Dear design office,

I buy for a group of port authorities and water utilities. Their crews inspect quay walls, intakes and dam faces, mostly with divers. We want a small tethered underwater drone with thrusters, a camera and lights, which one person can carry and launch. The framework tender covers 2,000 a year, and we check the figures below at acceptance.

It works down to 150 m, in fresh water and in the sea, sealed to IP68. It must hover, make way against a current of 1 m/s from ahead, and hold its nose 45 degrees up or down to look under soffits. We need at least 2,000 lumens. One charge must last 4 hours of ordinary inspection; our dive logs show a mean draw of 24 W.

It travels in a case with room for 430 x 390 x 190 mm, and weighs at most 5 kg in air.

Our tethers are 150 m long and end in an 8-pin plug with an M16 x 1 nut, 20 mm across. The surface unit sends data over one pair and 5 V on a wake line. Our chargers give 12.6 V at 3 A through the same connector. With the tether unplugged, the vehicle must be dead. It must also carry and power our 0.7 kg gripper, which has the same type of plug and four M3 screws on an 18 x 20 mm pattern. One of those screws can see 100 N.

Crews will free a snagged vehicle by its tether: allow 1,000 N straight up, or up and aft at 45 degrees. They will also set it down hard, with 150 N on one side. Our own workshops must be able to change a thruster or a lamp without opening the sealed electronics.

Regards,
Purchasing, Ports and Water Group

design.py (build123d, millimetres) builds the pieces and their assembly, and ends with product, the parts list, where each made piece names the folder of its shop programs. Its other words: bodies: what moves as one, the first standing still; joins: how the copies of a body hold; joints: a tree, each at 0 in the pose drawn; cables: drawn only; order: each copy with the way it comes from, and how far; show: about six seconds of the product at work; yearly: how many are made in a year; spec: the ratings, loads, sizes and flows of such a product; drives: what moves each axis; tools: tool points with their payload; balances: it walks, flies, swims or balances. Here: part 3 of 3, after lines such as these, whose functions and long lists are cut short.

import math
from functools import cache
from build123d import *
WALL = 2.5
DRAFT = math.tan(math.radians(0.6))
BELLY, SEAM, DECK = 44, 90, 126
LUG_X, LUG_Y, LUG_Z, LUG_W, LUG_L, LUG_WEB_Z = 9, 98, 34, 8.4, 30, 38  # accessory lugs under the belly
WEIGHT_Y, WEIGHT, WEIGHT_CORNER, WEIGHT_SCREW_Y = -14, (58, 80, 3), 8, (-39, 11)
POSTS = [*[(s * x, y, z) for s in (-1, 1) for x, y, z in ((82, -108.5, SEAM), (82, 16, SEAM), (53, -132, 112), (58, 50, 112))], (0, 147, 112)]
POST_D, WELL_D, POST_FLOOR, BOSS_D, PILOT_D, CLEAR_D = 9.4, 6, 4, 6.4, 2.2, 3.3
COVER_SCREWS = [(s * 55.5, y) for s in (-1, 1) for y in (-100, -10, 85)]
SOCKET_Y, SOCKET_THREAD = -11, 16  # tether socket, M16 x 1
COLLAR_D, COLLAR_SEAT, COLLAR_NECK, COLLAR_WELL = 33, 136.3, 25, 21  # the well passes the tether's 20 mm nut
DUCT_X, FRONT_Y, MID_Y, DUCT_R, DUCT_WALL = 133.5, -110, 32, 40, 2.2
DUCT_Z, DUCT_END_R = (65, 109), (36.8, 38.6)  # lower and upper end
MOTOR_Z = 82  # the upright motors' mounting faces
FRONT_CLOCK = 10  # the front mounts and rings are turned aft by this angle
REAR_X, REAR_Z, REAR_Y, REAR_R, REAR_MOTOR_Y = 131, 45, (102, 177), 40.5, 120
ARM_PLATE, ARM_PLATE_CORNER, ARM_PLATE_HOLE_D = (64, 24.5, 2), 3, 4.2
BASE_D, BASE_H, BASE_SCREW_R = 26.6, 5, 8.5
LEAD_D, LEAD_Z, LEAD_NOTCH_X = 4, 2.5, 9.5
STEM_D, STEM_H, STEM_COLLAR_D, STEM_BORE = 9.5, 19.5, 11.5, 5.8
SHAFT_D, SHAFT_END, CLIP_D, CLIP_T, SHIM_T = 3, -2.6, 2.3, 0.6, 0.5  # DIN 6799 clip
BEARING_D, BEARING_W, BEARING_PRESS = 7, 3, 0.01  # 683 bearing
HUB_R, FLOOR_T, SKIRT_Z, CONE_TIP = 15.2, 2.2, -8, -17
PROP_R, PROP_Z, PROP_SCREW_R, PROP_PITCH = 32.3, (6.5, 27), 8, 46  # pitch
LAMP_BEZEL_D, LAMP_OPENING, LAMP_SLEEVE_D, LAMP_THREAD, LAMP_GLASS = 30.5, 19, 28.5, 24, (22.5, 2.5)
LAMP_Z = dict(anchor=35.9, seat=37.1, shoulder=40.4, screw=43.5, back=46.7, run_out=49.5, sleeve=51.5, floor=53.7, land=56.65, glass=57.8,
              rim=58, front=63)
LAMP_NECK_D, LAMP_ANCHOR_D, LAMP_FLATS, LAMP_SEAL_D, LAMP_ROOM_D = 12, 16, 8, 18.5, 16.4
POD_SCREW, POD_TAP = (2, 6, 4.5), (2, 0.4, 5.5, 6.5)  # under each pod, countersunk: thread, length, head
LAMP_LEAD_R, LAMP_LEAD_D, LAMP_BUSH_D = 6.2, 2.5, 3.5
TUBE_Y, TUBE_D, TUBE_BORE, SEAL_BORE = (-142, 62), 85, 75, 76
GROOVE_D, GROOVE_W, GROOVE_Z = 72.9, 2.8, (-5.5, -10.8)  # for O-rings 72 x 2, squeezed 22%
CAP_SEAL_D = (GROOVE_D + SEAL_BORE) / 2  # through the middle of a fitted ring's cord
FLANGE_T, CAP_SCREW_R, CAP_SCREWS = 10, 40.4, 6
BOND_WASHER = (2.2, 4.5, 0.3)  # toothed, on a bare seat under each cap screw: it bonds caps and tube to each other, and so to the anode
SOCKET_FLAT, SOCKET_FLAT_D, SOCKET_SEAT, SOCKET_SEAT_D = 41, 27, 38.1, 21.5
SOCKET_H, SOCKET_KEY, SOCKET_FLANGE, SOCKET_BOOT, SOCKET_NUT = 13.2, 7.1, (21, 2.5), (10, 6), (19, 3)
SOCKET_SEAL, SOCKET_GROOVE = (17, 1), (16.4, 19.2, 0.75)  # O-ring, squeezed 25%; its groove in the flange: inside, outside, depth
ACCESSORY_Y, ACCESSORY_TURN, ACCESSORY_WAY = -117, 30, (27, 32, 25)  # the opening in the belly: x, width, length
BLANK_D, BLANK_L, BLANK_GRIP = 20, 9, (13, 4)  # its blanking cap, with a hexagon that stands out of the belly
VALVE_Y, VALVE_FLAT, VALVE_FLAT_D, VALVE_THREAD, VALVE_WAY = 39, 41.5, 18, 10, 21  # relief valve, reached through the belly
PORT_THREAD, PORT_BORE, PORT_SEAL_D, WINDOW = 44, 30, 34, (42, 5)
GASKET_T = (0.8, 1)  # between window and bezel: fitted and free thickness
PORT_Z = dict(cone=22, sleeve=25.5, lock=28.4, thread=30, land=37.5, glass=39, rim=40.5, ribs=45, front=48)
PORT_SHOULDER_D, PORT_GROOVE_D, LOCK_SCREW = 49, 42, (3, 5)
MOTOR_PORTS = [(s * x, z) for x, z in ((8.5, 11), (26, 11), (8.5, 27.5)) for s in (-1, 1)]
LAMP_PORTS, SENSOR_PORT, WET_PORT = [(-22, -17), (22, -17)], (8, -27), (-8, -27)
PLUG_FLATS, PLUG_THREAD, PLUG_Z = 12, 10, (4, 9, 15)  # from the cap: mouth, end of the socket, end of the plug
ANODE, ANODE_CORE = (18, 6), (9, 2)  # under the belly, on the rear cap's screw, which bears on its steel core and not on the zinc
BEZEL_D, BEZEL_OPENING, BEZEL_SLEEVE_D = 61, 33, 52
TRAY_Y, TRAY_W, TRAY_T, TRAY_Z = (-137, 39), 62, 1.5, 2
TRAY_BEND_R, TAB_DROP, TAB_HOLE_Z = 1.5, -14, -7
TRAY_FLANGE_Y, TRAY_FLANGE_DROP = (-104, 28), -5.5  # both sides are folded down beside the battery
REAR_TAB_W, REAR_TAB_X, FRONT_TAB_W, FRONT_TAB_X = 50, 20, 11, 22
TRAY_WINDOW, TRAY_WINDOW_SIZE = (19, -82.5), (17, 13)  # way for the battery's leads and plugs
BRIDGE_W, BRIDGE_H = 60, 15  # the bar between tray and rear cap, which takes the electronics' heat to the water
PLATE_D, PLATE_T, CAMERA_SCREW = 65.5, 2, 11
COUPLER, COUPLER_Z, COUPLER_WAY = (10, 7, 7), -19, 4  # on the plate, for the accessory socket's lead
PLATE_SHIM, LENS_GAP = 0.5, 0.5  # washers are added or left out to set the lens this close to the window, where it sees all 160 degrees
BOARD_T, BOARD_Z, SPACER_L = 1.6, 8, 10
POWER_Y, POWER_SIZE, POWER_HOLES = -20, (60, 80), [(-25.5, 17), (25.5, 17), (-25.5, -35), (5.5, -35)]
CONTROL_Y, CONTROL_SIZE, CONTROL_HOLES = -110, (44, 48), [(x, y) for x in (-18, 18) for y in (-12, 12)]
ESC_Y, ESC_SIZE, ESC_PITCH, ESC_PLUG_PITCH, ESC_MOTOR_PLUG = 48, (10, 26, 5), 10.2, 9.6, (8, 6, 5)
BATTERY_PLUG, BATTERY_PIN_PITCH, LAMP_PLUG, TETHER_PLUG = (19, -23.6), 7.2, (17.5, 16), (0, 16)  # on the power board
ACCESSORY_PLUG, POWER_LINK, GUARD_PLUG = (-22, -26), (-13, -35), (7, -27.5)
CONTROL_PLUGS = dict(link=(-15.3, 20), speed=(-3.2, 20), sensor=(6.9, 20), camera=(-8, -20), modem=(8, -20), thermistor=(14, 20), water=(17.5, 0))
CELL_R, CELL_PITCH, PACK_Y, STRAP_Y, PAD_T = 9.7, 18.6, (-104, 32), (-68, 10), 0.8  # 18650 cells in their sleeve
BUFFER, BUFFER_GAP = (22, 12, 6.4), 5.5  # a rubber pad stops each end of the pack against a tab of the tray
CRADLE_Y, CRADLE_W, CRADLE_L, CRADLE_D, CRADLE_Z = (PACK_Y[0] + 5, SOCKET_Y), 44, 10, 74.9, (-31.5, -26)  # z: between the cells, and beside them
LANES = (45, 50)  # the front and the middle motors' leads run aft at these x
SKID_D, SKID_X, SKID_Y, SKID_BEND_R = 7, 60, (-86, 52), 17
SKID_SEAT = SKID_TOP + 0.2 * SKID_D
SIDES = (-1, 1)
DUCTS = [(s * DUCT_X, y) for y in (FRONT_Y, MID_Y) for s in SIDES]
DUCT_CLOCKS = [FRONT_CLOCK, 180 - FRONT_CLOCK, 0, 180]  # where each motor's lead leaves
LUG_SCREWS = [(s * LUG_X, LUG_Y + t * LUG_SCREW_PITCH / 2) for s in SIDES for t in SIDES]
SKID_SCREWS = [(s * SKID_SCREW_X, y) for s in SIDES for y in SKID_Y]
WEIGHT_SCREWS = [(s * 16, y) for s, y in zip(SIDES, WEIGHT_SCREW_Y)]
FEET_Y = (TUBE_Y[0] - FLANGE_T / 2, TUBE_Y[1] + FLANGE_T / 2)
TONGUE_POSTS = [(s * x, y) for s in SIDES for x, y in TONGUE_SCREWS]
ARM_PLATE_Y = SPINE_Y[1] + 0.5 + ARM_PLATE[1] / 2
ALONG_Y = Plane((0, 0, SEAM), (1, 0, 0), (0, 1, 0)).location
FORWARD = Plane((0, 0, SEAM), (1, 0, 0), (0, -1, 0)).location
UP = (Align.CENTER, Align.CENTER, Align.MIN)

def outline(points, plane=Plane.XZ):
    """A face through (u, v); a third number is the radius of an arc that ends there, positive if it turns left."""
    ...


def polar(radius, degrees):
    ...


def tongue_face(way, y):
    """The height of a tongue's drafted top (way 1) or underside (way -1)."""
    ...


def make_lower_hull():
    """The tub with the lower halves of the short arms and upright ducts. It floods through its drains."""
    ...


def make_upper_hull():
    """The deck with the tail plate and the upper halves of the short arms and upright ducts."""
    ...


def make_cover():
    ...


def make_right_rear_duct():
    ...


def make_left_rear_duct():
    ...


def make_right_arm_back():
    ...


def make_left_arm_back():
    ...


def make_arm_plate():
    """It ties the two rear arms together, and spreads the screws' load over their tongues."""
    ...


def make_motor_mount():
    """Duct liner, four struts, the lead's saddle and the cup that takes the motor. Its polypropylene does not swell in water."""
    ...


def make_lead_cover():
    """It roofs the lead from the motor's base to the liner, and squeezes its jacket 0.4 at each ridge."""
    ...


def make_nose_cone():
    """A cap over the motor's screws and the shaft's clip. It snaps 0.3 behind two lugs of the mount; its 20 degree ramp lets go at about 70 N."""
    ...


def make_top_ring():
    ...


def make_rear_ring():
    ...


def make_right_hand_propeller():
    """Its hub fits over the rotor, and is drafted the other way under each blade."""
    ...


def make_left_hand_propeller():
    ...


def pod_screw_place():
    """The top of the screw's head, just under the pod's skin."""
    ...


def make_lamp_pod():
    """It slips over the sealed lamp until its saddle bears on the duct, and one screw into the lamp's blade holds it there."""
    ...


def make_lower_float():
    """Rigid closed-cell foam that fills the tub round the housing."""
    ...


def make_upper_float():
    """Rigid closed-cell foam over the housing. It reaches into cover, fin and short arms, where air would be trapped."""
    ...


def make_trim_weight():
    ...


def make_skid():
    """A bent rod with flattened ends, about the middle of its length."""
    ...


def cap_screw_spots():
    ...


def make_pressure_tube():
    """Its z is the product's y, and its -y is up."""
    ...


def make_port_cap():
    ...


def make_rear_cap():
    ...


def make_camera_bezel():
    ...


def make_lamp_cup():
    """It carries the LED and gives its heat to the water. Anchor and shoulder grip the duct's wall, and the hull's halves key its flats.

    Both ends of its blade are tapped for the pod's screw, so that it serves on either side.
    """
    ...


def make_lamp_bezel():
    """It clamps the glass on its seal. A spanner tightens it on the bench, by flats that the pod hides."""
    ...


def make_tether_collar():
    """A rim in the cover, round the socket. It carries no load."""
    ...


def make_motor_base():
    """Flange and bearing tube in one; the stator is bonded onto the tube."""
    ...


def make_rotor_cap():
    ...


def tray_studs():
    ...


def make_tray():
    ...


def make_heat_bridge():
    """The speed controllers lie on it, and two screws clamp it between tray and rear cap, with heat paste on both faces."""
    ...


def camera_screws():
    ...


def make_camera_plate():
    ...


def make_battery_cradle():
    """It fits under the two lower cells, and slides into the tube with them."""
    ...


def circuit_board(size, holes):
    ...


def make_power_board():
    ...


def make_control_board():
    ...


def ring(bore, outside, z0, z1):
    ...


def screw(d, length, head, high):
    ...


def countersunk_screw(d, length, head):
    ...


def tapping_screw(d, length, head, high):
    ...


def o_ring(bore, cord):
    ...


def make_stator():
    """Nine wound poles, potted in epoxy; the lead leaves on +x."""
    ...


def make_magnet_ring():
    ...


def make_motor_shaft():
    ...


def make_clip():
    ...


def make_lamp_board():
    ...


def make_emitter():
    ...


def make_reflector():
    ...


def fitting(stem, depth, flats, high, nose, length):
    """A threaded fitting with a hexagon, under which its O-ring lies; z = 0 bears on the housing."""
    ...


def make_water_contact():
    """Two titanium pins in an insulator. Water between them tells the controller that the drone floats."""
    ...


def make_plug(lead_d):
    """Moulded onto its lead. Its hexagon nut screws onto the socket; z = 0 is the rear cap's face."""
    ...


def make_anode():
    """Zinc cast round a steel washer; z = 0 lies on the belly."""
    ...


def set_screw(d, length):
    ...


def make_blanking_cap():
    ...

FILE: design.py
def make_socket():
    """z = 0 is the tube's outer seat. Over the lock nut, the tether's nut or a blanking cap takes five turns of the same M16 x 1 thread."""
    r, high, seat, (flange, thick), (boot, boot_l) = SOCKET_THREAD / 2, SOCKET_H - 2.5, SOCKET_SEAT - SOCKET_FLAT, SOCKET_FLANGE, SOCKET_BOOT
    with BuildPart() as socket:
        revolve(outline([(0, seat - thick - boot_l), (boot / 2, seat - thick - boot_l), (boot / 2, seat - thick), (flange / 2, seat - thick),
                         (flange / 2, seat), (r, seat), (r, high - 0.8), (r - 0.8, high), (5.2, high),
                         (5.2, high + 2.5), (4.4, high + 2.5), (4.4, high + 2), (0, high + 2)]), Axis.Z)
        add(ring(*SOCKET_GROOVE[:2], seat - SOCKET_GROOVE[2], seat), mode=Mode.SUBTRACT)
        with Locations((0, -SOCKET_KEY - r, seat)):
            Box(SOCKET_THREAD, SOCKET_THREAD, SOCKET_H - seat, align=UP, mode=Mode.SUBTRACT)
        with Locations((0, 0, high + 2)):
            with PolarLocations(2.9, 7, start_angle=90):
                Hole(0.6, depth=3)
            Hole(0.6, depth=3)
    return socket.part


def make_socket_nut():
    with BuildPart() as nut:
        with BuildSketch():
            RegularPolygon(SOCKET_NUT[0] / 2, 6, major_radius=False)
            Circle(SOCKET_THREAD / 2, mode=Mode.SUBTRACT)
        extrude(amount=SOCKET_NUT[1])
    return nut.part


def block(size):
    with BuildPart() as part:
        Box(*size, align=UP)
    return part.part


def make_camera():
    """Sensor and video processor in a square case, behind the lens; z = 0 lies on the plate."""
    tip = PORT_Z["glass"] - LENS_GAP - (TUBE_Y[0] - TRAY_Y[0] + PLATE_SHIM + PLATE_T)
    with BuildPart() as camera:
        with BuildSketch():
            RectangleRounded(28, 28, 3)
        extrude(amount=14)
        revolve(outline([(0, 14), (9, 14), (9, tip - 10), (14.5, tip - 5), (14.5, tip), (12, tip), (11.5, tip - 1), (9, tip - 1),
                         (8.5, tip - 0.2), (7, tip - 0.2), (6.5, tip - 1.6), (0, tip - 0.1, 15)]), Axis.Z)
        with Locations(*camera_screws()):
            Hole(1, depth=5.5)
    return camera.part


def make_modem():
    with BuildPart() as modem:
        add(circuit_board((42, 32), CONTROL_HOLES))
        with Locations((-4, 0, BOARD_T)):
            Box(12, 12, 1.4, align=UP)
        with Locations((9, 0, BOARD_T)):
            Box(8, 9, 4, align=UP)
        with Locations((7, 14, BOARD_T), (-7, -14, BOARD_T), (CONTROL_PLUGS["modem"][0], -14, BOARD_T)):
            Box(7, 4, 3, align=UP)
    return modem.part


def make_speed_controller():
    with BuildPart() as esc:
        Box(*ESC_SIZE, align=UP)
        fillet(esc.edges().filter_by(Axis.Y).group_by(Axis.Z)[-1], 0.8)
        with Locations((0, -ESC_MOTOR_PLUG[1] / 2, ESC_SIZE[2])):
            Box(*ESC_MOTOR_PLUG, align=UP)
    return esc.part


def cell_centres():
    """A row of three cells over a row of two, in two lengths; the tenth place holds the protection board."""
    top = TRAY_Z - PAD_T - CELL_R
    return [(-CELL_PITCH, top), (-CELL_PITCH / 2, top - CELL_PITCH * math.sqrt(0.75)),
            (CELL_PITCH / 2, top - CELL_PITCH * math.sqrt(0.75)), (CELL_PITCH, top), (0, top)]


def make_clinch_nut():
    with BuildPart() as nut:
        add([ring(3, 4.2, -0.9, 0), ring(3, 6.3, 0, 1.5)])
    return nut.part


def make_battery():
    with BuildPart() as pack:
        with BuildSketch(Plane.XZ.offset(-PACK_Y[1])):
            Polygon(*cell_centres()[:4], align=None)
            with Locations(*cell_centres()):
                Circle(CELL_R)
        extrude(amount=PACK_Y[1] - PACK_Y[0])
    return pack.part


def make_battery_pad():
    with BuildPart() as sheet:
        with Locations((0, sum(PACK_Y) / 2, TRAY_Z - PAD_T)):
            Box(TRAY_W - 4, PACK_Y[1] - PACK_Y[0], PAD_T, align=UP)
        with Locations(TRAY_WINDOW):
            Box(TRAY_WINDOW_SIZE[0] - 1, TRAY_WINDOW_SIZE[1] - 2, TRAY_Z, align=UP, mode=Mode.SUBTRACT)
    return sheet.part


def make_desiccant():
    with BuildPart() as sachet:
        with Locations((0, (TRAY_Y[1] + TUBE_Y[1]) / 2, TRAY_Z + TRAY_T - BRIDGE_H)):
            Box(32, 20, 6, align=(Align.CENTER, Align.CENTER, Align.MAX))
        fillet(sachet.edges().group_by(Axis.Z)[0], 4)
    return sachet.part


def make_strap():
    """A band round battery and tray."""
    (low_x, low_z), edge, top = cell_centres()[2], TRAY_W / 2 + TRAY_BEND_R + TRAY_T, TRAY_Z + TRAY_T
    corner = [(low_x + u, low_z + v) for u, v in (polar(CELL_R / math.cos(math.radians(10)), a) for a in (-80, -60, -40))]
    half = [*corner, (edge, TRAY_FLANGE_DROP), (edge, top - 1.7), (edge - 1.7, top)]
    with BuildPart() as strap:
        with BuildSketch(Plane.XZ):
            inner = Polygon(*half, *[(-u, v) for u, v in half[::-1]], align=None)
            offset(amount=0.6)
            add(inner, mode=Mode.SUBTRACT)
        extrude(amount=4, both=True)
    return strap.part


def spacer(length):
    """A hexagon M3 spacer with a stud of 5 below z = 0."""
    with BuildPart() as part:
        with BuildSketch():
            RegularPolygon(2.75, 6, major_radius=False)
        extrude(amount=length)
        add(ring(0, 3, -5, 0))
        add(ring(0, 3, length - 7, length), mode=Mode.SUBTRACT)
    return part.part


# Places
DOWN = Rot(180, 0, 0)
AXIS = Pos(0, 0, SEAM)
THRUSTERS = [*[Location((x, y, MOTOR_Z), (0, 0, a)) for (x, y), a in zip(DUCTS, DUCT_CLOCKS)],
             *[Plane((s * REAR_X, REAR_MOTOR_Y, REAR_Z), (-s, 0, 1), (0, 1, 0)).location for s in SIDES]]
AXES = ["front left", "front right", "middle left", "middle right", "rear left", "rear right"]
RIGHT_HAND, LEFT_HAND = (0, 3, 4), (1, 2, 5)
TOP_RINGS = [Location((x, y, DUCT_Z[1]), (0, 0, a if y < 0 else 90)) for (x, y), a in zip(DUCTS, DUCT_CLOCKS)]
REAR_RINGS = [place * Location((0, 0, REAR_Y[1] - REAR_MOTOR_Y), (0, 0, -45)) for place in THRUSTERS[4:]]
PODS = [Pos(x, y) * FORWARD for x, y in DUCTS[:2]]
LAMPS = [place * Rot(0, 0, a) for place, a in zip(PODS, (0, 180))]
PORT_END, REAR_END = Pos(0, TUBE_Y[0]) * FORWARD, Plane((0, TUBE_Y[1], SEAM), (-1, 0, 0), (0, 1, 0)).location
PLATE = Pos(0, TRAY_Y[0] - PLATE_SHIM) * FORWARD
TETHER = Pos(0, SOCKET_Y, SEAM + SOCKET_FLAT)
ACCESSORY = Location((0, ACCESSORY_Y, SEAM), (0, 180 - ACCESSORY_TURN, 0)) * Pos(0, 0, SOCKET_FLAT)
ON_TONGUES = Location((0, ARM_PLATE_Y, tongue_face(1, ARM_PLATE_Y)), (-math.degrees(math.atan(DRAFT)), 0, 0))
LOCK_SCREWS = [PORT_END * Location((0, 0, PORT_Z["lock"]), (0, s * 90, 0)) * Pos(0, 0, PORT_GROOVE_D / 2 + LOCK_SCREW[1]) for s in SIDES]
CAP_SCREW_SEATS = [end * Pos(x, y, FLANGE_T) for end in (PORT_END, REAR_END) for x, y in cap_screw_spots()]
ESC_X = [(k - 2.5) * ESC_PITCH for k in range(6)]
POLES_OF_LEAD = [(1, "red rubber"), (-1, "black rubber")]
MODEM_Z = BOARD_Z + BOARD_T + SPACER_L


def on_rear_cap(x, z, out=FLANGE_T):
    return REAR_END * Pos(-x, z, out)


if __name__ == "__main__":
    mount, cone, base, stator, magnets = make_motor_mount(), make_nose_cone(), make_motor_base(), make_stator(), make_magnet_ring()
    rotor_cap, shaft, clip, shim = make_rotor_cap(), make_motor_shaft(), make_clip(), ring(SHAFT_D, 4.2, 0, SHIM_T)
    inner_ring, outer_ring = ring(SHAFT_D, 4.3, 0, BEARING_W), ring(4.6, BEARING_D, 0, BEARING_W)
    top_ring, rear_ring, pod, cup, lamp_bezel = make_top_ring(), make_rear_ring(), make_lamp_pod(), make_lamp_cup(), make_lamp_bezel()
    skid, esc, strap, cradle, lead_cover = make_skid(), make_speed_controller(), make_strap(), make_battery_cradle(), make_lead_cover()
    motor_plug, lamp_plug = make_plug(LEAD_D), make_plug(LAMP_LEAD_D)
    lead_socket = fitting(8, FLANGE_T, 11, PLUG_Z[0], PLUG_THREAD, PLUG_Z[1])
    m2x6, m2x16, m25x6, m3x6 = screw(2, 6, 4, 1.6), screw(2, 16, 3.8, 2), screw(2.5, 6, 5, 2.1), screw(3, 6, 5.6, 2.4)
    m4x8, m4x10, m4x12 = (screw(4, length, 7.6, 2.2) for length in (8, 10, 12))
    hull_screw = tapping_screw(2.9, 13, 5.5, 2.4)
    bearings = [place * Pos(0, 0, z) for place in THRUSTERS for z in (0, STEM_H - BEARING_W)]
    assembly = Compound(children=[
        Location() * make_lower_hull(),  # Lower hull-1
        Location() * make_upper_hull(),  # Upper hull-1
        Location() * make_cover(),  # Cover-1
        Location() * make_left_rear_duct(),  # Left rear duct-1
        Location() * make_right_rear_duct(),  # Right rear duct-1
        Location() * make_left_arm_back(),  # Left arm back-1
        Location() * make_right_arm_back(),  # Right arm back-1
        Location() * make_lower_float(),  # Lower float-1
        Location() * make_upper_float(),  # Upper float-1
        *[Location((x, y, z - POST_FLOOR)) * DOWN * hull_screw for x, y, z in POSTS],  # Hull screw
        *[Location((x, y, tongue_face(-1, y) - 0.05)) * ring(4, 5, -6, 0) for x, y in TONGUE_POSTS],  # Arm insert
        ON_TONGUES * make_arm_plate(),  # Arm plate-1
        *[Location((x, y, tongue_face(1, y) + ARM_PLATE[2])) * m4x12 for x, y in TONGUE_POSTS],  # Arm screw
        *[Location((x, y, DECK - WALL)) * DOWN * tapping_screw(2.2, 6.5, 4.2, 1.8) for x, y in COVER_SCREWS],  # Cover screw
        *[Location((0, sum(SKID_Y) / 2, 0), (0, 0, a)) * skid for a in (180, 0)],  # Skid
        *[Location((x, y, SKID_SEAT)) * DOWN * ring(4, 5, -6, 0) for x, y in SKID_SCREWS],  # Skid insert
        *[Location((x, y, SKID_SEAT - 0.4 * SKID_D)) * DOWN * m4x8 for x, y in SKID_SCREWS],  # Skid screw
        Location((0, FEET_Y[0], BELLY)) * DOWN * m4x10,  # Housing screw-1
        Location((0, FEET_Y[1], BELLY)) * DOWN * make_anode(),  # Anode-1
        Location((0, FEET_Y[1], BELLY - ANODE_CORE[1])) * DOWN * m4x12,  # Anode screw-1
        Location((0, WEIGHT_Y, BELLY - WEIGHT[2])) * make_trim_weight(),  # Trim weight-1
        *[Location((x, y, BELLY)) * DOWN * ring(3, 4, -4, 0) for x, y in WEIGHT_SCREWS],  # Weight insert
        *[Location((x, y, BELLY - WEIGHT[2])) * DOWN * m3x6 for x, y in WEIGHT_SCREWS],  # Weight screw
        *[Location((x, y, LUG_Z)) * DOWN * ring(3, 4, -4, 0) for x, y in LUG_SCREWS],  # Lug insert
        *[place * mount for place in THRUSTERS],  # Motor mount
        *[place * Rot(0, 0, a) * cone for place, a in zip(THRUSTERS, (-FRONT_CLOCK, FRONT_CLOCK, 0, 0, -45, 45))],  # Nose cone
        *[place * lead_cover for place in THRUSTERS],  # Lead cover
        *[place * base for place in THRUSTERS],  # Motor base
        *[place * stator for place in THRUSTERS],  # Stator
        *[place * magnets for place in THRUSTERS],  # Magnet ring
        *[place * rotor_cap for place in THRUSTERS],  # Rotor cap
        *[place * shaft for place in THRUSTERS],  # Motor shaft
        *[place * inner_ring for place in bearings],  # Bearing inner ring
        *[place * outer_ring for place in bearings],  # Bearing outer ring
        *[place * ring(SHAFT_D + 0.05, 4.2, BEARING_W, STEM_H - BEARING_W) for place in THRUSTERS],  # Bearing spacer
        *[place * Pos(0, 0, -SHIM_T) * shim for place in THRUSTERS],  # Shim
        *[place * Pos(0, 0, -SHIM_T - CLIP_T) * clip for place in THRUSTERS],  # Shaft clip
        *[place * Pos(0, s * BASE_SCREW_R, -FLOOR_T) * DOWN * m3x6 for place in THRUSTERS for s in SIDES],  # Motor screw
        *[THRUSTERS[k] * make_right_hand_propeller() for k in RIGHT_HAND],  # Right hand propeller
        *[THRUSTERS[k] * make_left_hand_propeller() for k in LEFT_HAND],  # Left hand propeller
        *[place * Pos(0, s * PROP_SCREW_R, PROP_Z[1]) * m25x6 for place in THRUSTERS for s in SIDES],  # Propeller screw
        *[place * top_ring for place in TOP_RINGS],  # Top ring
        *[place * rear_ring for place in REAR_RINGS],  # Rear ring
        *[place * pod for place in PODS],  # Lamp pod
        *[place * pod_screw_place() * countersunk_screw(*POD_SCREW) for place in PODS],  # Pod screw
        *[place * cup for place in LAMPS],  # Lamp cup
        *[place * lamp_bezel for place in LAMPS],  # Lamp bezel
        *[place * Pos(LAMP_LEAD_R, 0) * ring(LAMP_LEAD_D, LAMP_BUSH_D - 0.04, LAMP_Z["back"], LAMP_Z["floor"]) for place in LAMPS],  # Lead bush
        *[place * make_lamp_board() for place in LAMPS],  # Lamp board
        *[place * make_emitter() for place in LAMPS],  # Emitter
        *[place * make_reflector() for place in LAMPS],  # Reflector
        *[place * Pos(0, 0, LAMP_Z["glass"]) * ring(0, LAMP_GLASS[0], 0, LAMP_GLASS[1]) for place in LAMPS],  # Lamp glass
        *[place * Pos(0, 0, (LAMP_Z["land"] + LAMP_Z["glass"]) / 2) * o_ring(LAMP_SEAL_D, 1.5) for place in LAMPS],  # Lamp seal
        ALONG_Y * make_pressure_tube(),  # Pressure tube-1
        PORT_END * make_port_cap(),  # Port cap-1
        REAR_END * make_rear_cap(),  # Rear cap-1
        *[end * Pos(0, 0, z) * o_ring(CAP_SEAL_D - 2, 2) for end in (PORT_END, REAR_END) for z in GROOVE_Z],  # Cap seal
        *[seat * ring(*BOND_WASHER[:2], 0, BOND_WASHER[2]) for seat in CAP_SCREW_SEATS],  # Bond washer
        *[seat * Pos(0, 0, BOND_WASHER[2]) * m2x16 for seat in CAP_SCREW_SEATS],  # Cap screw
        PORT_END * Pos(0, 0, (PORT_Z["land"] + PORT_Z["glass"]) / 2) * o_ring(PORT_SEAL_D, 2),  # Window seal-1
        PORT_END * Pos(0, 0, PORT_Z["glass"]) * ring(0, WINDOW[0], 0, WINDOW[1]),  # Camera window-1
        PORT_END * Pos(0, 0, PORT_Z["glass"] + WINDOW[1]) * ring(BEZEL_OPENING + 1, WINDOW[0], 0, GASKET_T[1]),  # Window gasket-1
        PORT_END * make_camera_bezel(),  # Camera bezel-1
        *[place * set_screw(*LOCK_SCREW) for place in LOCK_SCREWS],  # Bezel screw
        TETHER * make_socket(),  # Tether socket-1
        ACCESSORY * make_socket(),  # Accessory socket-1
        *[place * Pos(0, 0, SOCKET_SEAT - SOCKET_FLAT - SOCKET_GROOVE[2] / 2) * o_ring(*SOCKET_SEAL) for place in (TETHER, ACCESSORY)],  # Socket seal
        *[place * make_socket_nut() for place in (TETHER, ACCESSORY)],  # Socket nut
        ACCESSORY * make_blanking_cap(),  # Blanking cap-1
        Location((0, SOCKET_Y, COLLAR_SEAT)) * make_tether_collar(),  # Tether collar-1
        Location((0, VALVE_Y, SEAM - VALVE_FLAT)) * DOWN * fitting(VALVE_THREAD, VALVE_FLAT - TUBE_BORE / 2, 13, 6, 10, 8),  # Relief valve-1
        *[on_rear_cap(*spot) * lead_socket for spot in MOTOR_PORTS],  # Motor socket
        *[on_rear_cap(*spot) * lead_socket for spot in LAMP_PORTS],  # Lamp socket
        *[on_rear_cap(*spot) * motor_plug for spot in MOTOR_PORTS],  # Motor plug
        *[on_rear_cap(*spot) * lamp_plug for spot in LAMP_PORTS],  # Lamp plug
        on_rear_cap(*SENSOR_PORT) * fitting(8, FLANGE_T, 11, 5, 8, 7),  # Depth sensor-1
        on_rear_cap(*WET_PORT) * make_water_contact(),  # Water contact-1
        AXIS * make_heat_bridge(),  # Heat bridge-1
        AXIS * make_tray(),  # Tray-1
        *[AXIS * Location((s * REAR_TAB_X, TRAY_Y[1] - TRAY_T, TAB_HOLE_Z), (90, 0, 0)) * screw(3, 30, 5.6, 2.4) for s in SIDES],  # Tray screw
        *[AXIS * Pos(x, y, TRAY_Z) * ring(3, 4.2, 0, BOARD_Z - TRAY_Z) for x, y in tray_studs()],  # Standoff
        AXIS * Pos(0, POWER_Y, BOARD_Z) * make_power_board(),  # Power board-1
        AXIS * Pos(0, CONTROL_Y, BOARD_Z) * make_control_board(),  # Control board-1
        *[AXIS * Pos(x, y + CONTROL_Y, BOARD_Z + BOARD_T) * spacer(SPACER_L) for x, y in CONTROL_HOLES],  # Modem spacer
        AXIS * Pos(0, CONTROL_Y, MODEM_Z) * make_modem(),  # Tether modem-1
        *[AXIS * Pos(x, y, BOARD_T + (BOARD_Z if k < len(POWER_HOLES) else MODEM_Z)) * m3x6 for k, (x, y) in enumerate(tray_studs())],  # Board screw
        *[AXIS * Pos(x, ESC_Y, TRAY_Z + TRAY_T) * esc for x in ESC_X],  # Speed controller
        AXIS * make_battery_pad(),  # Battery pad-1
        AXIS * make_battery(),  # Battery-1
        *[AXIS * Location((0, y + s * BUFFER_GAP, TAB_HOLE_Z), (s * 90, 0, 0)) * block(BUFFER) for s, y in zip(SIDES, PACK_Y)],  # Battery buffer
        *[AXIS * Pos(0, y) * cradle for y in CRADLE_Y],  # Battery cradle
        AXIS * make_desiccant(),  # Desiccant-1
        *[AXIS * Pos(0, y) * strap for y in STRAP_Y],  # Battery strap
        *[PLATE * Pos(s * FRONT_TAB_X, TAB_HOLE_Z, -PLATE_SHIM - TRAY_T) * DOWN * make_clinch_nut() for s in SIDES],  # Plate nut
        *[PLATE * Pos(s * FRONT_TAB_X, TAB_HOLE_Z, -PLATE_SHIM) * ring(3.2, 7, 0, PLATE_SHIM) for s in SIDES],  # Plate shim
        PLATE * make_camera_plate(),  # Camera plate-1
        PLATE * Pos(0, 0, PLATE_T) * make_camera(),  # Camera-1

        PLATE * Pos(0, COUPLER_Z, PLATE_T) * block(COUPLER),  # Accessory coupler-1
        *[PLATE * Pos(x, y) * DOWN * m2x6 for x, y in camera_screws()],  # Camera screw
        *[PLATE * Pos(s * FRONT_TAB_X, TAB_HOLE_Z, PLATE_T) * m3x6 for s in SIDES],  # Plate screw
    ])


def lead(d, finish, *points):
    """A cable along straight runs between the points, with bends of a little over three diameters."""
    points = [Vector(p) for p in points]
    ways = [(b - a).normalized() for a, b in zip(points, points[1:])]
    through = [(points[0], ways[0])]
    for corner, a, b in zip(points[1:], ways, ways[1:]):
        back = max(3.2 * d * math.tan(math.radians(a.get_angle(b)) / 2), d)
        if (corner - a * back - through[-1][0]).dot(a) > 0.5:
            through.append((corner - a * back, a))
        through.append((corner + b * back, b))
    if (points[-1] - through[-1][0]).dot(ways[-1]) > 0.5:
        through.append((points[-1], ways[-1]))
    return {"d": d, "finish": finish, "through": [["hull", [round(v, 2) for v in p], [round(v, 4) for v in way]] for p, way in through]}


def outer_leads():
    """From each motor and lamp through the flooded hull to its plug."""
    cables, lane = [], MOTOR_Z + LEAD_Z
    pins, end = (TUBE_Y[1] + FLANGE_T + z for z in PLUG_Z[1:])
    turn, (inner, outer) = end + 3.25 * LEAD_D, LANES
    for k, place in enumerate(THRUSTERS):
        s, (x, z) = SIDES[k % 2], MOTOR_PORTS[k]
        start, z = (place * Pos(LEAD_NOTCH_X + 2.5, 0, LEAD_Z)).position, SEAM + z
        way = [[(s * inner, FRONT_Y + (DUCT_X - inner) * math.tan(math.radians(FRONT_CLOCK)), lane), (s * inner, turn, lane), (x, turn, z)],
               [(s * outer, MID_Y, lane), (s * outer, turn, lane), (x, turn, z)],
               [(s * (REAR_X - 49), start.Y, REAR_Z + 49), (s * 34, start.Y, REAR_Z + 53), (x, start.Y - 6, z)]][k // 2]
        cables.append(lead(LEAD_D, "black rubber", start, *way, (x, pins, z)))
    for s, (x, z), (cx, cy) in zip(SIDES, LAMP_PORTS, DUCTS):
        gap = [(cx - s * 36.5 * math.sin(math.radians(a)), cy - 36.5 * math.cos(math.radians(a)), SEAM) for a in (45, 57, 69, 81)]
        cables.append(lead(LAMP_LEAD_D, "black rubber", (cx - s * LAMP_LEAD_R, cy - LAMP_Z["floor"] - BOARD_T, SEAM),
                           (cx - s * LAMP_LEAD_R, cy - 43.2, SEAM), *gap, (cx - s * 37, cy + 10, SEAM - 1.5), (s * inner, cy + 16, SEAM - 1.5),
                           (s * inner, end - 14, SEAM - 1.5), (s * 39, end - 4, SEAM - 3), (s * 39, end + 8.3, SEAM + z + 2),
                           (x, end + 8.3, SEAM + z), (x, pins, SEAM + z)))
    return cables


def inner_leads():
    """Inside the housing; heights are over its axis."""
    cables, cap, top, esc_top = [], TUBE_Y[1], BOARD_Z + BOARD_T, TRAY_Z + TRAY_T + ESC_SIZE[2]
    esc_front, power_front, power_rear = ESC_Y - ESC_SIZE[1] / 2, POWER_Y - POWER_SIZE[1] / 2, POWER_Y + POWER_SIZE[1] / 2
    plug = lambda name, z: (CONTROL_PLUGS[name][0], CONTROL_Y + CONTROL_PLUGS[name][1], z)
    wire = lambda d, finish, *points: cables.append(lead(d, finish, *[(x, y, SEAM + z) for x, y, z in points]))
    for k, (x, z) in enumerate(MOTOR_PORTS):
        esc, low = SIDES[k % 2] * ESC_X[(3, 5, 4)[k // 2]], esc_top + ESC_MOTOR_PLUG[2] / 2
        for shift, finish in ((-1.8, "yellow rubber"), (0, "green rubber"), (1.8, "blue rubber")):
            wire(1.3, finish, (x + shift, cap, z), (x + shift, cap - 4.5, z), (esc + shift, ESC_Y + 4.5, low), (esc + shift, ESC_Y, low))
    for k, x in enumerate(ESC_X):
        socket, low = (k - 2.5) * ESC_PLUG_PITCH, esc_top - ESC_SIZE[2] / 2
        for pole, finish in POLES_OF_LEAD:
            a, b = x + 2 * pole, socket + 2 * pole
            wire(1.8, finish, (a, esc_front, low), (a, esc_front - 3, low), (b, power_rear + 3, top + 4), (b, power_rear - 9, top + 4))
        pin = plug("speed", 0)[0] + 1.1 * (k - 2.5)
        wire(1, "white rubber", (x, esc_front + 3, esc_top), (x * 0.85, esc_front + 3, top + 12.5), (x * 0.5, POWER_Y + 25, top + 12.5),
             (pin, plug("speed", 0)[1], top + 12.5), (pin, *plug("speed", top + 4.3)[1:]))
    # The leads from the lower ports rise behind the tray's flanges, and run forward over them.
    edge = TRAY_W / 2 + 1.2
    for s, (x, z) in zip(SIDES, LAMP_PORTS):
        px, py = s * LAMP_PLUG[0], POWER_Y + LAMP_PLUG[1]
        for pole, finish in POLES_OF_LEAD:
            a = 0.65 * pole
            wire(1.1, finish, (x, cap, z + a), (x, cap - 10, z + a), (s * edge, cap - 18 + a, z + 1 + a), (s * edge, cap - 24 + a, 12 + a),
                 (s * edge, py + 6 + a, 12 + a), (s * 27, py + a, 20 + a), (px - s * a, py + a, 21 + a), (px - s * a, py + a, top + 6))
    (x, z), side = SENSOR_PORT, edge + 2.3
    wire(1.6, "blue rubber", (x, cap, z), (x, cap - 17, z), (27, cap - 22, -20), (side, cap - 25, -8), (side, cap - 29, 8),
         (side, power_front + 10, 8), (26, power_front - 2, 22), plug("sensor", 23), plug("sensor", top + 4.3))
    (x, z), water = WET_PORT, plug("water", top + 8)
    wire(1.2, "green rubber", (x, cap, z), (x, cap - 21, z), (25, cap - 25, -21), (edge, cap - 28, -9), (edge, cap - 31, 5.5),
         (edge, water[1] + 14, 5.5), (27, water[1], water[2]), water, plug("water", top + 4.3))
    # The accessory socket's lead is plugged in through the tube's front end, once the tray is home.
    (ax, ay), boot, plate = ACCESSORY_PLUG, SOCKET_SEAT - SOCKET_FLANGE[1] - SOCKET_BOOT[1] + 1.5, TRAY_Y[0] - PLATE_SHIM - PLATE_T
    x, z = polar(boot, ACCESSORY_TURN - 90)
    wire(2.2, "grey rubber", (x, ACCESSORY_Y - SOCKET_BOOT[0] / 2, z), (x, plate - COUPLER[2] / 2, z),
         (COUPLER[0] / 2, plate - COUPLER[2] / 2, COUPLER_Z))
    wire(2.2, "grey rubber", (0, plate, COUPLER_Z), (0, plate + 12, COUPLER_Z), (-26, plate + 18, COUPLER_Z), (-side, plate + 23, -6),
         (-side, plate + 29, 7), (-side, POWER_Y + ay - 22, 7), (ax - 5, POWER_Y + ay - 12, 23), (ax, POWER_Y + ay, 24), (ax, POWER_Y + ay, top + 6))
    # The tether socket's leads lie in loops, long enough to be plugged in with the tray drawn out aft.
    (tx, ty), tail, modem = TETHER_PLUG, SOCKET_Y + SOCKET_BOOT[0] / 2 - 0.4, MODEM_Z + BOARD_T + 1.5
    wire(2.2, "red rubber", (-2, tail, boot), (-2, tail + 36, boot), (-17, tail + 36, boot - 4), (-17, POWER_Y + ty, boot - 4),
         (tx, POWER_Y + ty, boot - 5), (tx, POWER_Y + ty, top + 6))
    wire(1.6, "yellow rubber", (2, tail, boot), (2, tail + 24, boot), (13, tail + 24, boot - 1), (13, power_front, boot - 1),
         (9.5, CONTROL_Y + 24, modem + 3), (9.5, CONTROL_Y + 16, modem))
    link = (POWER_LINK[0], POWER_Y + POWER_LINK[1])
    wire(1, "white rubber", (*link, top + 4.3), (*link, top + 10), plug("link", top + 10), plug("link", top + 4.3))
    camera, roof = plate - 5, 14
    wire(1, "white rubber", (-5, camera, roof), (-5, camera, modem), (-7, CONTROL_Y - 16, modem))
    wire(1, "white rubber", (-9, camera, roof), (-9, camera, modem - 1), plug("camera", modem - 1), plug("camera", top + 4.3))
    wire(1, "red rubber", plug("modem", top + 4.3), plug("modem", modem), (plug("modem", 0)[0], CONTROL_Y - 16, modem))
    cell, way, pin_z = cell_centres()[0][1] + CELL_R - 0.5, TRAY_WINDOW[1], top + 4.1
    for pole, finish in POLES_OF_LEAD:
        x, pin = BATTERY_PLUG[0] - 1.8 * pole, BATTERY_PLUG[0] - pole * BATTERY_PIN_PITCH / 2
        wire(3.4, finish, (x, way, cell), (x, way, pin_z), (pin, power_front - 4, pin_z), (pin, POWER_Y + BATTERY_PLUG[1], pin_z))
    x, guard = plug("thermistor", 0)[0], (GUARD_PLUG[0], POWER_Y + GUARD_PLUG[1])
    wire(1, "white rubber", (x, way, cell - 0.8), (x, way, top + 9), plug("thermistor", top + 9), plug("thermistor", top + 4.3))
    wire(1, "white rubber", (x - 1.5, way + 3, cell - 1.5), (x - 1.5, way + 3, top + 9), (*guard, top + 9), (*guard, top + 4.3))
    return cables


def copies(name, count, first=1):
    return [f"{name}-{k}" for k in range(first, first + count)]


def put(names, way=None, travel=30):
    step = {"put": [names] if isinstance(names, str) else names}
    return {**step, "from": [round(v, 4) for v in way], "travel": travel} if way else step


def propeller(k):
    return f"Right hand propeller-{RIGHT_HAND.index(k) + 1}" if k in RIGHT_HAND else f"Left hand propeller-{LEFT_HAND.index(k) + 1}"


def thruster_steps(k):
    n, axes = k + 1, Plane(THRUSTERS[k])
    out, back = axes.z_dir, -axes.z_dir
    bearing = lambda j: [f"Bearing inner ring-{2 * k + j}", f"Bearing outer ring-{2 * k + j}"]
    return [{"group": f"rotor {n}", "steps": [put(f"Rotor cap-{n}"), put(f"Motor shaft-{n}", back, 10), put(f"Magnet ring-{n}", back)]},
            {"group": f"motor {n}", "steps": [put(f"Motor base-{n}"), put(bearing(1), back, 8), put(f"Bearing spacer-{n}", out, 20),
                                              put(bearing(2), out, 8), put(f"Stator-{n}", out), put(f"@rotor {n}", out),
                                              put(f"Shim-{n}", back, 5), put(f"Shaft clip-{n}", -axes.x_dir, 20)]},
            {"group": f"thruster {n}", "steps": [put(f"Motor mount-{n}"), put(f"@motor {n}", out), put(copies("Motor screw", 2, 2 * k + 1), back),
                                                 put(f"Nose cone-{n}", back, 15), put(f"Lead cover-{n}", out),
                                                 put(propeller(k), out), put(copies("Propeller screw", 2, 2 * k + 1), out, 10)]}]


def assembly_order():
    up, down, fore, aft = (0, 0, 1), (0, 0, -1), (0, -1, 0), (0, 1, 0)
    slant = Plane(ACCESSORY).z_dir
    steps = [step for k in range(6) for step in thruster_steps(k)]
    for n, side in ((1, "Left"), (2, "Right")):
        steps.append({"group": f"lamp {n}", "steps": [put(f"Lamp cup-{n}"), put(f"Lead bush-{n}", fore, 15),
                                                      put([f"Lamp board-{n}", f"Emitter-{n}"], fore, 10), put(f"Reflector-{n}", fore, 10),
                                                      put(f"Lamp seal-{n}", fore, 10), put(f"Lamp glass-{n}", fore, 10),
                                                      put(f"Lamp bezel-{n}", fore, 15)]})
        # The motor's plug goes ahead through the duct's hole and the arm, and the liner's slot slides over the lead.
        steps.append({"group": f"rear arm {n}", "steps": [put(f"{side} rear duct-1"), put(f"{side} arm back-1", aft, 70),
                                                          put(f"@thruster {n + 4}", aft, 90), put(f"Rear ring-{n}", aft, 50)]})
    steps += [
        {"group": "camera", "steps": [put("Camera plate-1"), put(["Camera-1", "Accessory coupler-1"], fore, 10),
                                      put(copies("Camera screw", 4), aft, 10)]},
        {"group": "chassis", "steps": [put("Tray-1"), put(copies("Standoff", 8), down, 10), put(copies("Plate nut", 2), aft, 8),
                                       put("Battery buffer-1", aft, 10), put("Battery buffer-2", fore, 10)]},
        {"group": "bridge", "steps": [put("Heat bridge-1"), put("Desiccant-1", down, 10),
                                      *[put(name, up, 10) for name in copies("Speed controller", 6)]]},
        {"group": "electronics", "steps": [
            put("Rear cap-1"), put(copies("Cap seal", 2, 3), fore, 20),
            put([*copies("Motor socket", 6), *copies("Lamp socket", 2), "Depth sensor-1", "Water contact-1"], aft, 20),
            put("@bridge", fore), put("@chassis", fore), put(copies("Tray screw", 2), fore, 35),
            put("Battery pad-1", down, 40), put("Battery-1", down, 40), put(copies("Battery cradle", 2), down, 15),
            {"put": copies("Battery strap", 2), "in_place": "tied"}, put(["Power board-1", "Control board-1"], up, 15),
            put(copies("Modem spacer", 4), up, 15), put("Tether modem-1", up, 15),
            put(copies("Board screw", 8), up, 15), put(copies("Plate shim", 2), fore, 10),
            put("@camera", fore), put(copies("Plate screw", 2), fore, 10)]},
        {"group": "port", "steps": [put("Port cap-1"), put(copies("Cap seal", 2), aft, 20), put("Window seal-1", fore, 10),
                                    put("Camera window-1", fore, 10), put("Window gasket-1", fore, 10), put("Camera bezel-1", fore, 25),
                                    *[put(f"Bezel screw-{n}", (s, 0, 0), 10) for n, s in zip((1, 2), SIDES)]]},
        {"group": "tether socket", "steps": [put("Tether socket-1"), put("Socket seal-1", up, 20)]},
        {"group": "accessory socket", "steps": [put("Accessory socket-1"), put("Socket seal-2", slant, 20)]},
        # The housing is shut and tested under vacuum through its valve. Then lamps and upright motors are plugged in on the bench,
        # where the wrench has free way, and their insulation is tested in a tank; they go into the hull with it, on their leads.
        {"group": "housing", "steps": [put("Pressure tube-1"), {"put": ["@tether socket"], "path": [[0, 0, -20], [0, 100, 0]]},
                                       {"put": ["@accessory socket"], "path": [[round(-20 * v, 3) for v in slant], [0, -50, 0]]},
                                       put("Socket nut-1", up, 20), put("Socket nut-2", slant, 20), put("Relief valve-1", down, 20),
                                       put("@electronics", aft, 250),
                                       put(copies("Bond washer", 6, 7), aft, 10), put(copies("Cap screw", 6, 7), aft, 20),
                                       put("@port", fore, 60), put(copies("Bond washer", 6), fore, 10), put(copies("Cap screw", 6), fore, 20),
                                       put([*copies("Lamp plug", 2), *copies("Motor plug", 4)], aft, 20)]},
        {"group": "deck", "steps": [put("Upper hull-1"), put("Cover-1", up), put(copies("Cover screw", 6), down, 10),
                                    put("Tether collar-1", up, 15)]},
        put("Lower hull-1"), put([*copies("Skid insert", 4), *copies("Weight insert", 2), *copies("Lug insert", 4)], down, 10),
        put(copies("Arm insert", 6), up, 10), put("Lower float-1", up, 80),
        put("@rear arm 1", (-1, 0, 0), 80), put("@rear arm 2", (1, 0, 0), 80), put("Arm plate-1", up, 40), put(copies("Arm screw", 6), up),
        put("@housing", up, 90), put(["Housing screw-1", "Anode-1"], down, 15), put("Anode screw-1", down, 15),
        *[put(f"@thruster {n}", up, 40) for n in range(1, 5)], put("@lamp 1", up, 20), put("@lamp 2", up, 20),
        {"put": copies("Motor plug", 2, 5), "path": [[0, 6, 0], [0, 0, 70]]},  # the rear motors' plugs are the top pair, level with the stern's rim
        put("Upper float-1", up, 60), put("@deck", up, 60), put(copies("Hull screw", len(POSTS)), down, 80),
        put(copies("Top ring", 4), up, 15), put(copies("Lamp pod", 2), fore, 40), put(copies("Pod screw", 2), down, 10),
        put(copies("Skid", 2), down, 15), put(copies("Skid screw", 4), down, 15),
        put("Blanking cap-1", slant, 15), put("Trim weight-1", down, 15), put(copies("Weight screw", 2), down, 15)]
    return steps


def made(material, finish, **more):
    return {"material": material, "finish": finish, **more}


def bought(name, finish, material, grams, **more):
    return {"bought": name, "finish": finish, "material": material, "grams": grams, **more}


def stainless(name):
    return {"bought": name, "material": "stainless steel 316", "finish": "stainless steel"}


def thread(male, d, pitch, z0, z1, x=0, y=0):
    return {"male": male, "d": d, "pitch": pitch, "from": [x, y, z0], "to": [x, y, z1]}


MATT, GLOSS, ANODISED, ALUMINIUM = "#1d1d20 plastic", "#09090b plastic", "#17171a anodised", "aluminium 6061-T6"
LED = "LED 6 V 9 W 1500 lm on a 16 mm aluminium star"
MOTOR = "frameless outrunner motor 2210, potted stator and coated magnet ring, 550 rpm/V, 10.8 V 8 A"
MADE = {
    **{name: made("PC-ABS", MATT)
       for name in ("Lower hull", "Upper hull", "Left rear duct", "Right rear duct", "Left arm back", "Right arm back", "Lamp pod", "Nose cone")},
    "Cover": made("PC-ABS", "#f80d14 plastic"),
    "Top ring": made("PC-ABS", GLOSS), "Rear ring": made("PC-ABS", GLOSS),
    **{name: made("PP-GF30", MATT) for name in ("Motor mount", "Right hand propeller", "Left hand propeller")},
    "Lead cover": made("acetal (POM)", MATT), "Battery cradle": made("rubber EPDM", "black rubber"),
    **{name: made("foam", "#d9c9a0 plastic") for name in ("Lower float", "Upper float")},  # rigid polyurethane, sealed by a coat
    "Trim weight": made("stainless steel 316", "black paint"), "Skid": made("aluminium 5052-H32", "black paint"),
    "Pressure tube": made(ALUMINIUM, ANODISED), "Rear cap": made(ALUMINIUM, ANODISED),
    "Motor base": made(ALUMINIUM, ANODISED), "Rotor cap": made(ALUMINIUM, ANODISED),
    "Port cap": made(ALUMINIUM, ANODISED, threads=[thread(True, PORT_THREAD, 1, PORT_Z["land"], PORT_Z["thread"])]),
    "Camera bezel": made(ALUMINIUM, ANODISED, threads=[thread(False, PORT_THREAD, 1, PORT_Z["thread"] + 0.5, PORT_Z["glass"])]),
    "Lamp cup": made(ALUMINIUM, "aluminium", threads=[thread(True, LAMP_THREAD, 1, LAMP_Z["land"], LAMP_Z["run_out"])]),
    "Lamp bezel": made(ALUMINIUM, "aluminium", threads=[thread(False, LAMP_THREAD, 1, LAMP_Z["sleeve"], LAMP_Z["glass"])]),
    "Tether collar": made(ALUMINIUM, ANODISED), "Heat bridge": made(ALUMINIUM, "aluminium"),
    "Tray": made("aluminium 5052-H32", "aluminium"), **{name: made("aluminium 5052-H32", ANODISED) for name in ("Camera plate", "Arm plate")},
    "Power board": made("FR4", "green plastic"), "Control board": made("FR4", "green plastic"),
}
PORT_STEM = thread(True, 8, 1, 0, -FLANGE_T)
# Machine screws, nuts and fittings go in with removable thread locker, which also keeps sea water from between steel and aluminium
# Cap screws and the anode's screw go in with conducting zinc paste instead; from the anode to tube and port cap there is under 1 ohm
BOUGHT = {
    "Hull screw": stainless("TAPPING 2.9x13"), "Cover screw": stainless("TAPPING 2.2x6.5"),
    "Arm screw": stainless("ISO7380 M4x12"), "Anode screw": stainless("ISO7380 M4x12"), "Bezel screw": stainless("ISO4026 M3x5"),
    "Skid screw": stainless("ISO7380 M4x8"), "Housing screw": stainless("ISO7380 M4x10"), "Propeller screw": stainless("ISO7045 M2.5x6"),
    "Cap screw": stainless("ISO4762 M2x16"), "Camera screw": stainless("ISO7045 M2x6"),
    "Pod screw": stainless("ISO10642 M2x6"), "Tray screw": stainless("ISO7045 M3x30"),
    **{name: stainless("ISO7045 M3x6") for name in ("Motor screw", "Board screw", "Plate screw", "Weight screw")},
    **{name: {**stainless("BEARING 683"), "material": "stainless steel 420"} for name in ("Bearing inner ring", "Bearing outer ring")},
    "Shaft clip": stainless("DIN6799 2.3"), "Skid insert": stainless("INSERT M4x6"), "Weight insert": stainless("INSERT M3x4"),
    "Lug insert": stainless("INSERT M3x4"), "Arm insert": stainless("INSERT M4x6"),
    "Bond washer": bought("toothed lock washer DIN 6797 A2.2, captive on its screw", "stainless steel", "stainless steel 316", 0.02),
    "Standoff": {"bought": "STANDOFF M3x6"}, "Plate nut": {"bought": "CLINCH M3"}, "Plate shim": stainless("ISO7089 M3"),
    **{name: {"bought": f"ORING {size}", "material": "rubber NBR"}
       for name, size in (("Cap seal", "72x2"), ("Window seal", f"{PORT_SEAL_D}x2"), ("Lamp seal", f"{LAMP_SEAL_D}x1.5"),
                          ("Socket seal", "{}x{}".format(*SOCKET_SEAL)))},
    "Stator": bought(MOTOR, "copper", "copper", 22), "Magnet ring": bought(MOTOR, "stainless steel", "stainless steel 420", 15),
    "Motor shaft": bought("ground shaft 3 x 27.6 with clip groove and knurled end", "stainless steel", "stainless steel 316", 1.5),
    "Bearing spacer": bought("spacer tube 3 x 4.2 x 13.5", "stainless steel", "stainless steel 316", 0.7),
    "Shim": bought("shim washer 3 x 4.2 x 0.5", "stainless steel", "stainless steel 316", 0.03),
    "Lamp board": bought(LED, "white paint", "aluminium 5052-H32", 0.9), "Emitter": bought(LED, "#f0dc3c plastic", "silicone", 0.1),
    "Lead bush": bought("epoxy potting round the lead, 3.5 x 7", "black plastic", "resin", 0.05),
    "Reflector": bought("LED reflector 16 mm", "white plastic", "PC", 0.3),
    "Window gasket": bought("flat gasket 42 x 34 x 1", "black rubber", "rubber NBR", 0.6),
    "Lamp glass": bought("toughened glass disc 22.5 x 2.5", "clear", "glass", 2.5),
    "Camera window": bought("toughened glass disc 42 x 5", "clear", "glass", 17),
    **{name: bought("sealed 8-pin rear-mounted bulkhead socket M16 x 1 with grooved flange, 20 bar open or mated", "blackened steel",
                    "stainless steel 316", 26, threads=[thread(True, SOCKET_THREAD, 1, SOCKET_H - 3, SOCKET_SEAT - SOCKET_FLAT)])
       for name in ("Tether socket", "Accessory socket")},
    "Socket nut": bought("connector lock nut M16 x 1, 19 across flats", "blackened steel", "stainless steel 316", 2.7,
                         threads=[thread(False, SOCKET_THREAD, 1, 0, SOCKET_NUT[1])]),
    "Blanking cap": bought("sealing cap M16 x 1 with its gasket and a 13 mm hexagon, 20 bar", ANODISED, ALUMINIUM,
                           5, threads=[thread(False, SOCKET_THREAD, 1, SOCKET_H + 1 - BLANK_L, SOCKET_H - 1)]),
    "Accessory coupler": bought("keyed 4-way wire-to-wire plug and socket 3 A, self-adhesive", "white plastic", "PA6", 0.6),
    "Desiccant": bought("self-adhesive silica gel sachet 3 g", "white fabric", "fabric", 3.5),
    **{f"{use} socket": bought(f"sealed keyed {pins}-pin bulkhead socket M8 x 1 with its O-ring and tails, 10 A, 30 bar", ANODISED, ALUMINIUM, 3.2,
                               threads=[PORT_STEM, thread(True, PLUG_THREAD, 1, *PLUG_Z[1::-1])]) for use, pins in (("Motor", 3), ("Lamp", 2))},
    **{f"{use} plug": bought(f"sealed keyed {pins}-pin plug M10 x 1 with 12 mm hexagon nut, 10 A, 30 bar, moulded onto round {d} mm cable",
                             "black plastic", "TPU", 2, threads=[thread(False, PLUG_THREAD, 1, PLUG_Z[0] + 0.5, PLUG_Z[1])])
       for use, pins, d in (("Motor", 3, LEAD_D), ("Lamp", 2, LAMP_LEAD_D))},
    "Depth sensor": bought("pressure and temperature sensor 30 bar 3.3 V, M8 x 1, with its O-ring", "red paint", ALUMINIUM, 4, threads=[PORT_STEM]),
    "Relief valve": bought("pressure relief valve M10 x 1 with vacuum test port and O-ring, opens at 0.7 bar, holds 30 bar from outside", ANODISED,
                           ALUMINIUM, 4, threads=[thread(True, VALVE_THREAD, 1, 0, TUBE_BORE / 2 - VALVE_FLAT)]),
    "Water contact": bought("two-pin water contact probe 3.3 V, 30 bar, M8 x 1, with its O-ring", ANODISED, ALUMINIUM, 3, threads=[PORT_STEM]),
    "Anode": bought("zinc button anode 18 x 6 with cast-in steel core for M4", "zinc", "zinc", 8.5),
    "Modem spacer": bought(f"hexagon spacer M3 x {SPACER_L}, male and female", "aluminium", ALUMINIUM, 0.7,
                           threads=[thread(True, 3, 0.5, 0, -5), thread(False, 3, 0.5, SPACER_L, SPACER_L - 7)]),
    "Tether modem": bought("two-wire Ethernet modem module 5 V 1.5 W", "blue plastic", "FR4", 12),
    "Speed controller": bought("reversible sensorless speed controller 12.6 V 12 A, with current limit set to 8 A, stall and heat cut-out",
                               "black plastic", "FR4", 4.5),
    "Battery": bought("lithium-ion battery pack 10.8 V 10.5 Ah, 30 A, nine 18650 cells of 3.5 Ah with protection board and two thermistors",
                      "#2a62b8 plastic", "PVC", 457),
    "Battery buffer": bought("self-adhesive rubber pad 22 x 12 x 6.4", "black rubber", "rubber EPDM", 1.5),
    "Battery pad": bought("self-adhesive insulating sheet 0.8 mm", "#7a8c6a plastic", "PC", 7),
    "Battery strap": bought("hook-and-loop strap 8 mm", "black fabric", "fabric", 1, flexible=True),
    "Camera": bought("4K camera module 5 V 3 W with video processor, 1/2.3 inch sensor and 160 degree lens", "#45454c plastic",
                     ALUMINIUM, 45, threads=[thread(False, 2, 0.4, 0, 5.5, x, y) for x, y in camera_screws()]),
}

product = {
    "name": "Tethered underwater camera drone",
    "yearly": 2000,
    "pieces": {**{name: {"folder": name.lower().replace(" ", "_"), **piece} for name, piece in MADE.items()}, **BOUGHT},
    "bodies": {"hull": ["Lower hull-1"],
               **{f"{axis} rotor": [*[f"{name}-{k + 1}" for name in ("Magnet ring", "Rotor cap", "Motor shaft", "Bearing spacer",
                                                                     "Shim", "Shaft clip")], propeller(k),
                                    *copies("Bearing inner ring", 2, 2 * k + 1), *copies("Propeller screw", 2, 2 * k + 1)]
                  for k, axis in enumerate(AXES)}},
    # Glue is epoxy in the motors, round the lamps' leads and under the collar, and heat-conducting tape under LEDs and speed controllers.
    # Inserts are knurled and set by heat, standoffs and plate nuts clinch themselves, and the straps close by hook and loop
    # The arms' backs are welded by ultrasound; the energy director, which melts away, is left out
    "joins": [*[[f"{a}-{n}", f"{b}-{n}", how] for n in range(1, 7)
                for a, b, how in (("Stator", "Motor base", "glue"), ("Magnet ring", "Rotor cap", "glue"),
                                  ("Motor shaft", "Rotor cap", "press"), ("Nose cone", "Motor mount", "snap"),
                                  ("Lead cover", "Motor mount", "snap"))],
              *[[f"Bearing outer ring-{n}", f"Motor base-{(n + 1) // 2}", "press"] for n in range(1, 13)],
              *[[name, "Upper hull-1", "snap"] for name in (*copies("Top ring", 4), "Lower hull-1")],
              ["Tether collar-1", "Cover-1", "glue"], ["Accessory coupler-1", "Camera plate-1", "glue"],
              *[join for n, side in ((1, "Left"), (2, "Right"))
                for join in ([f"Rear ring-{n}", f"{side} rear duct-1", "snap"], [f"{side} arm back-1", f"{side} rear duct-1", "weld"])],
              *[[name, "Lower hull-1", "press"]
                for name in (*copies("Skid insert", 4), *copies("Weight insert", 2), *copies("Lug insert", 4), *copies("Arm insert", 6))],
              *[[name, "Battery-1", "glue"] for name in copies("Battery cradle", 2)],
              *[[name, "Tray-1", "press"] for name in (*copies("Standoff", 8), *copies("Plate nut", 2))],
              *[[name, "Tray-1", "glue"] for name in (*copies("Battery buffer", 2), "Battery pad-1")],
              *[[name, "Heat bridge-1", "glue"] for name in (*copies("Speed controller", 6), "Desiccant-1")],
              *[[f"{name}-{n}", f"Lamp cup-{n}", "glue"] for name in ("Lead bush", "Lamp board") for n in (1, 2)],
              *[[name, other, "tie"] for name in copies("Battery strap", 2) for other in ("Tray-1", "Battery-1")]],
    "joints": [{"name": axis, "type": "hinge", "on": "hull", "moves": f"{axis} rotor", "at": list(place.position),
                "axis": [round(v) for v in Plane(place).z_dir]} for axis, place in zip(AXES, THRUSTERS)],
    # Direct drive at 0.0174 N m/A: 4.6 A rated, 8 A peak, 5,900 rpm unloaded. At peak a propeller turns 3,900 rpm and gives about 21 N.
    # Water cools motors and lamps: while the water contact is dry, the controller holds the lamps at 1 W and allows only a short test run.
    # Afloat the contact lies 70 mm under water; on deck its pocket drains through the belly.
    "drives": [{"joint": axis, "by": [f"Stator-{k + 1}", f"Magnet ring-{k + 1}"], "rated": 0.08, "peak": 0.139, "speed": 35400}
               for k, axis in enumerate(AXES)],
    "tools": [{"on": "Lower hull-1", "at": [0, LUG_Y, LUG_Z], "payload_kg": 0.7}],
    # It swims: with cables it weighs 4.0 kg and floats level by 35 g in sea water, and likewise in fresh water without the trim weight.
    # At 150 m the floats give 20 g of that, and recover.
    "balances": True,
    # Battery, 10.8 V (12.6 V full), 30 A: two 12 AWG wires to the power board's XT60, then a 40 A fuse, the main switch and a shunt.
    # Main switch: two P-FETs, on only while the surface unit feeds 5 V down the tether; pulling the plug stops every drive.
    # Switched rail, 10.8 V: six VH plugs (10 A each) to the speed controllers. All six at peak, lamps and accessory would take 52 A.
    # The controller reads the shunt and the pack's thermistor: it holds the pack to 30 A even in short bursts, and takes that field off the compass.
    # Motors, 8 A peak: three 0.5 mm2 FEP cores of 1.3 from each speed controller to its socket, then in a 4 mm PUR jacket; no brake or encoder.
    # Lamps, 6 V 1.5 A each: a current driver on the power board, which dims without flicker; from the socket a round 2 x 0.14 mm2 PUR cable.
    # 5 V 2 A from the power board, by the link ribbon: control board (3.3 V for processor, gyro, compass and depth sensor), camera and modem.
    # Signals: six pulse leads to the speed controllers, I2C to the depth sensor, serial to the camera, Ethernet from camera to modem,
    # and a pair to the water contact, which is pulsed through capacitors so that no direct current flows in the water.
    # Accessory socket, by way of the coupler: switched rail through a 2 A fuse, 5 V from a converter of its own behind that fuse, ground,
    # and one pulse line behind two resistors and a clamp. A short or a leak out there leaves the drone's own 5 V and processor alone.
    # Tether socket: one pair to the modem, one for waking, two pins a pole for charging. Unplugged, no pin carries a voltage.
    # Charging, 12.6 V 3 A: through a 5 A fuse, a switch and an ideal diode. The switch works from the charger's own voltage, awake or not,
    # and is on only while the pack's second thermistor, on its own lead to the power board, reads 3 to 44 C.
    "cables": [*outer_leads(), *inner_leads()],
    "order": assembly_order(),
    "show": [{"move": dict(zip(AXES, turns)), "seconds": 2, "steady": True}
             for turns in ((720, -720, -720, 720, 0, 0), (1080, -1080, -1080, 1080, -1080, 1080),
                           (1440, -1440, -720, 720, -2160, 0))] + [{"light": True, "seconds": 1}],
    "spec": {"size": [380, 347, 165], "grams": 4000, "volts": 10.8, "watts": 24, "run_hours": 4, "ip": 68,
             "mates": [["Tether socket-1", f"M{SOCKET_THREAD}x1"]],  # for the nut of the tether's plug
             "loads": [{"on": "Tether socket-1", "newtons": 1000, "way": [0, 0, 1]},
                       {"on": "Tether socket-1", "newtons": 1000, "way": [0, 1, 1]},
                       {"on": "Lug insert-1", "newtons": 100, "way": [0, -1, 0]},
                       {"on": "Skid-2", "newtons": 150, "way": [0, 0, 1], "at": [SKID_X, sum(SKID_Y) / 2, 0]},
                       {"on": "Motor base-2", "newtons": 21, "way": [0, 0, 1]},
                       {"on": "Right rear duct-1", "newtons": 21, "way": [0, -1, 0], "at": [REAR_X, REAR_MOTOR_Y, REAR_Z]}]},
}
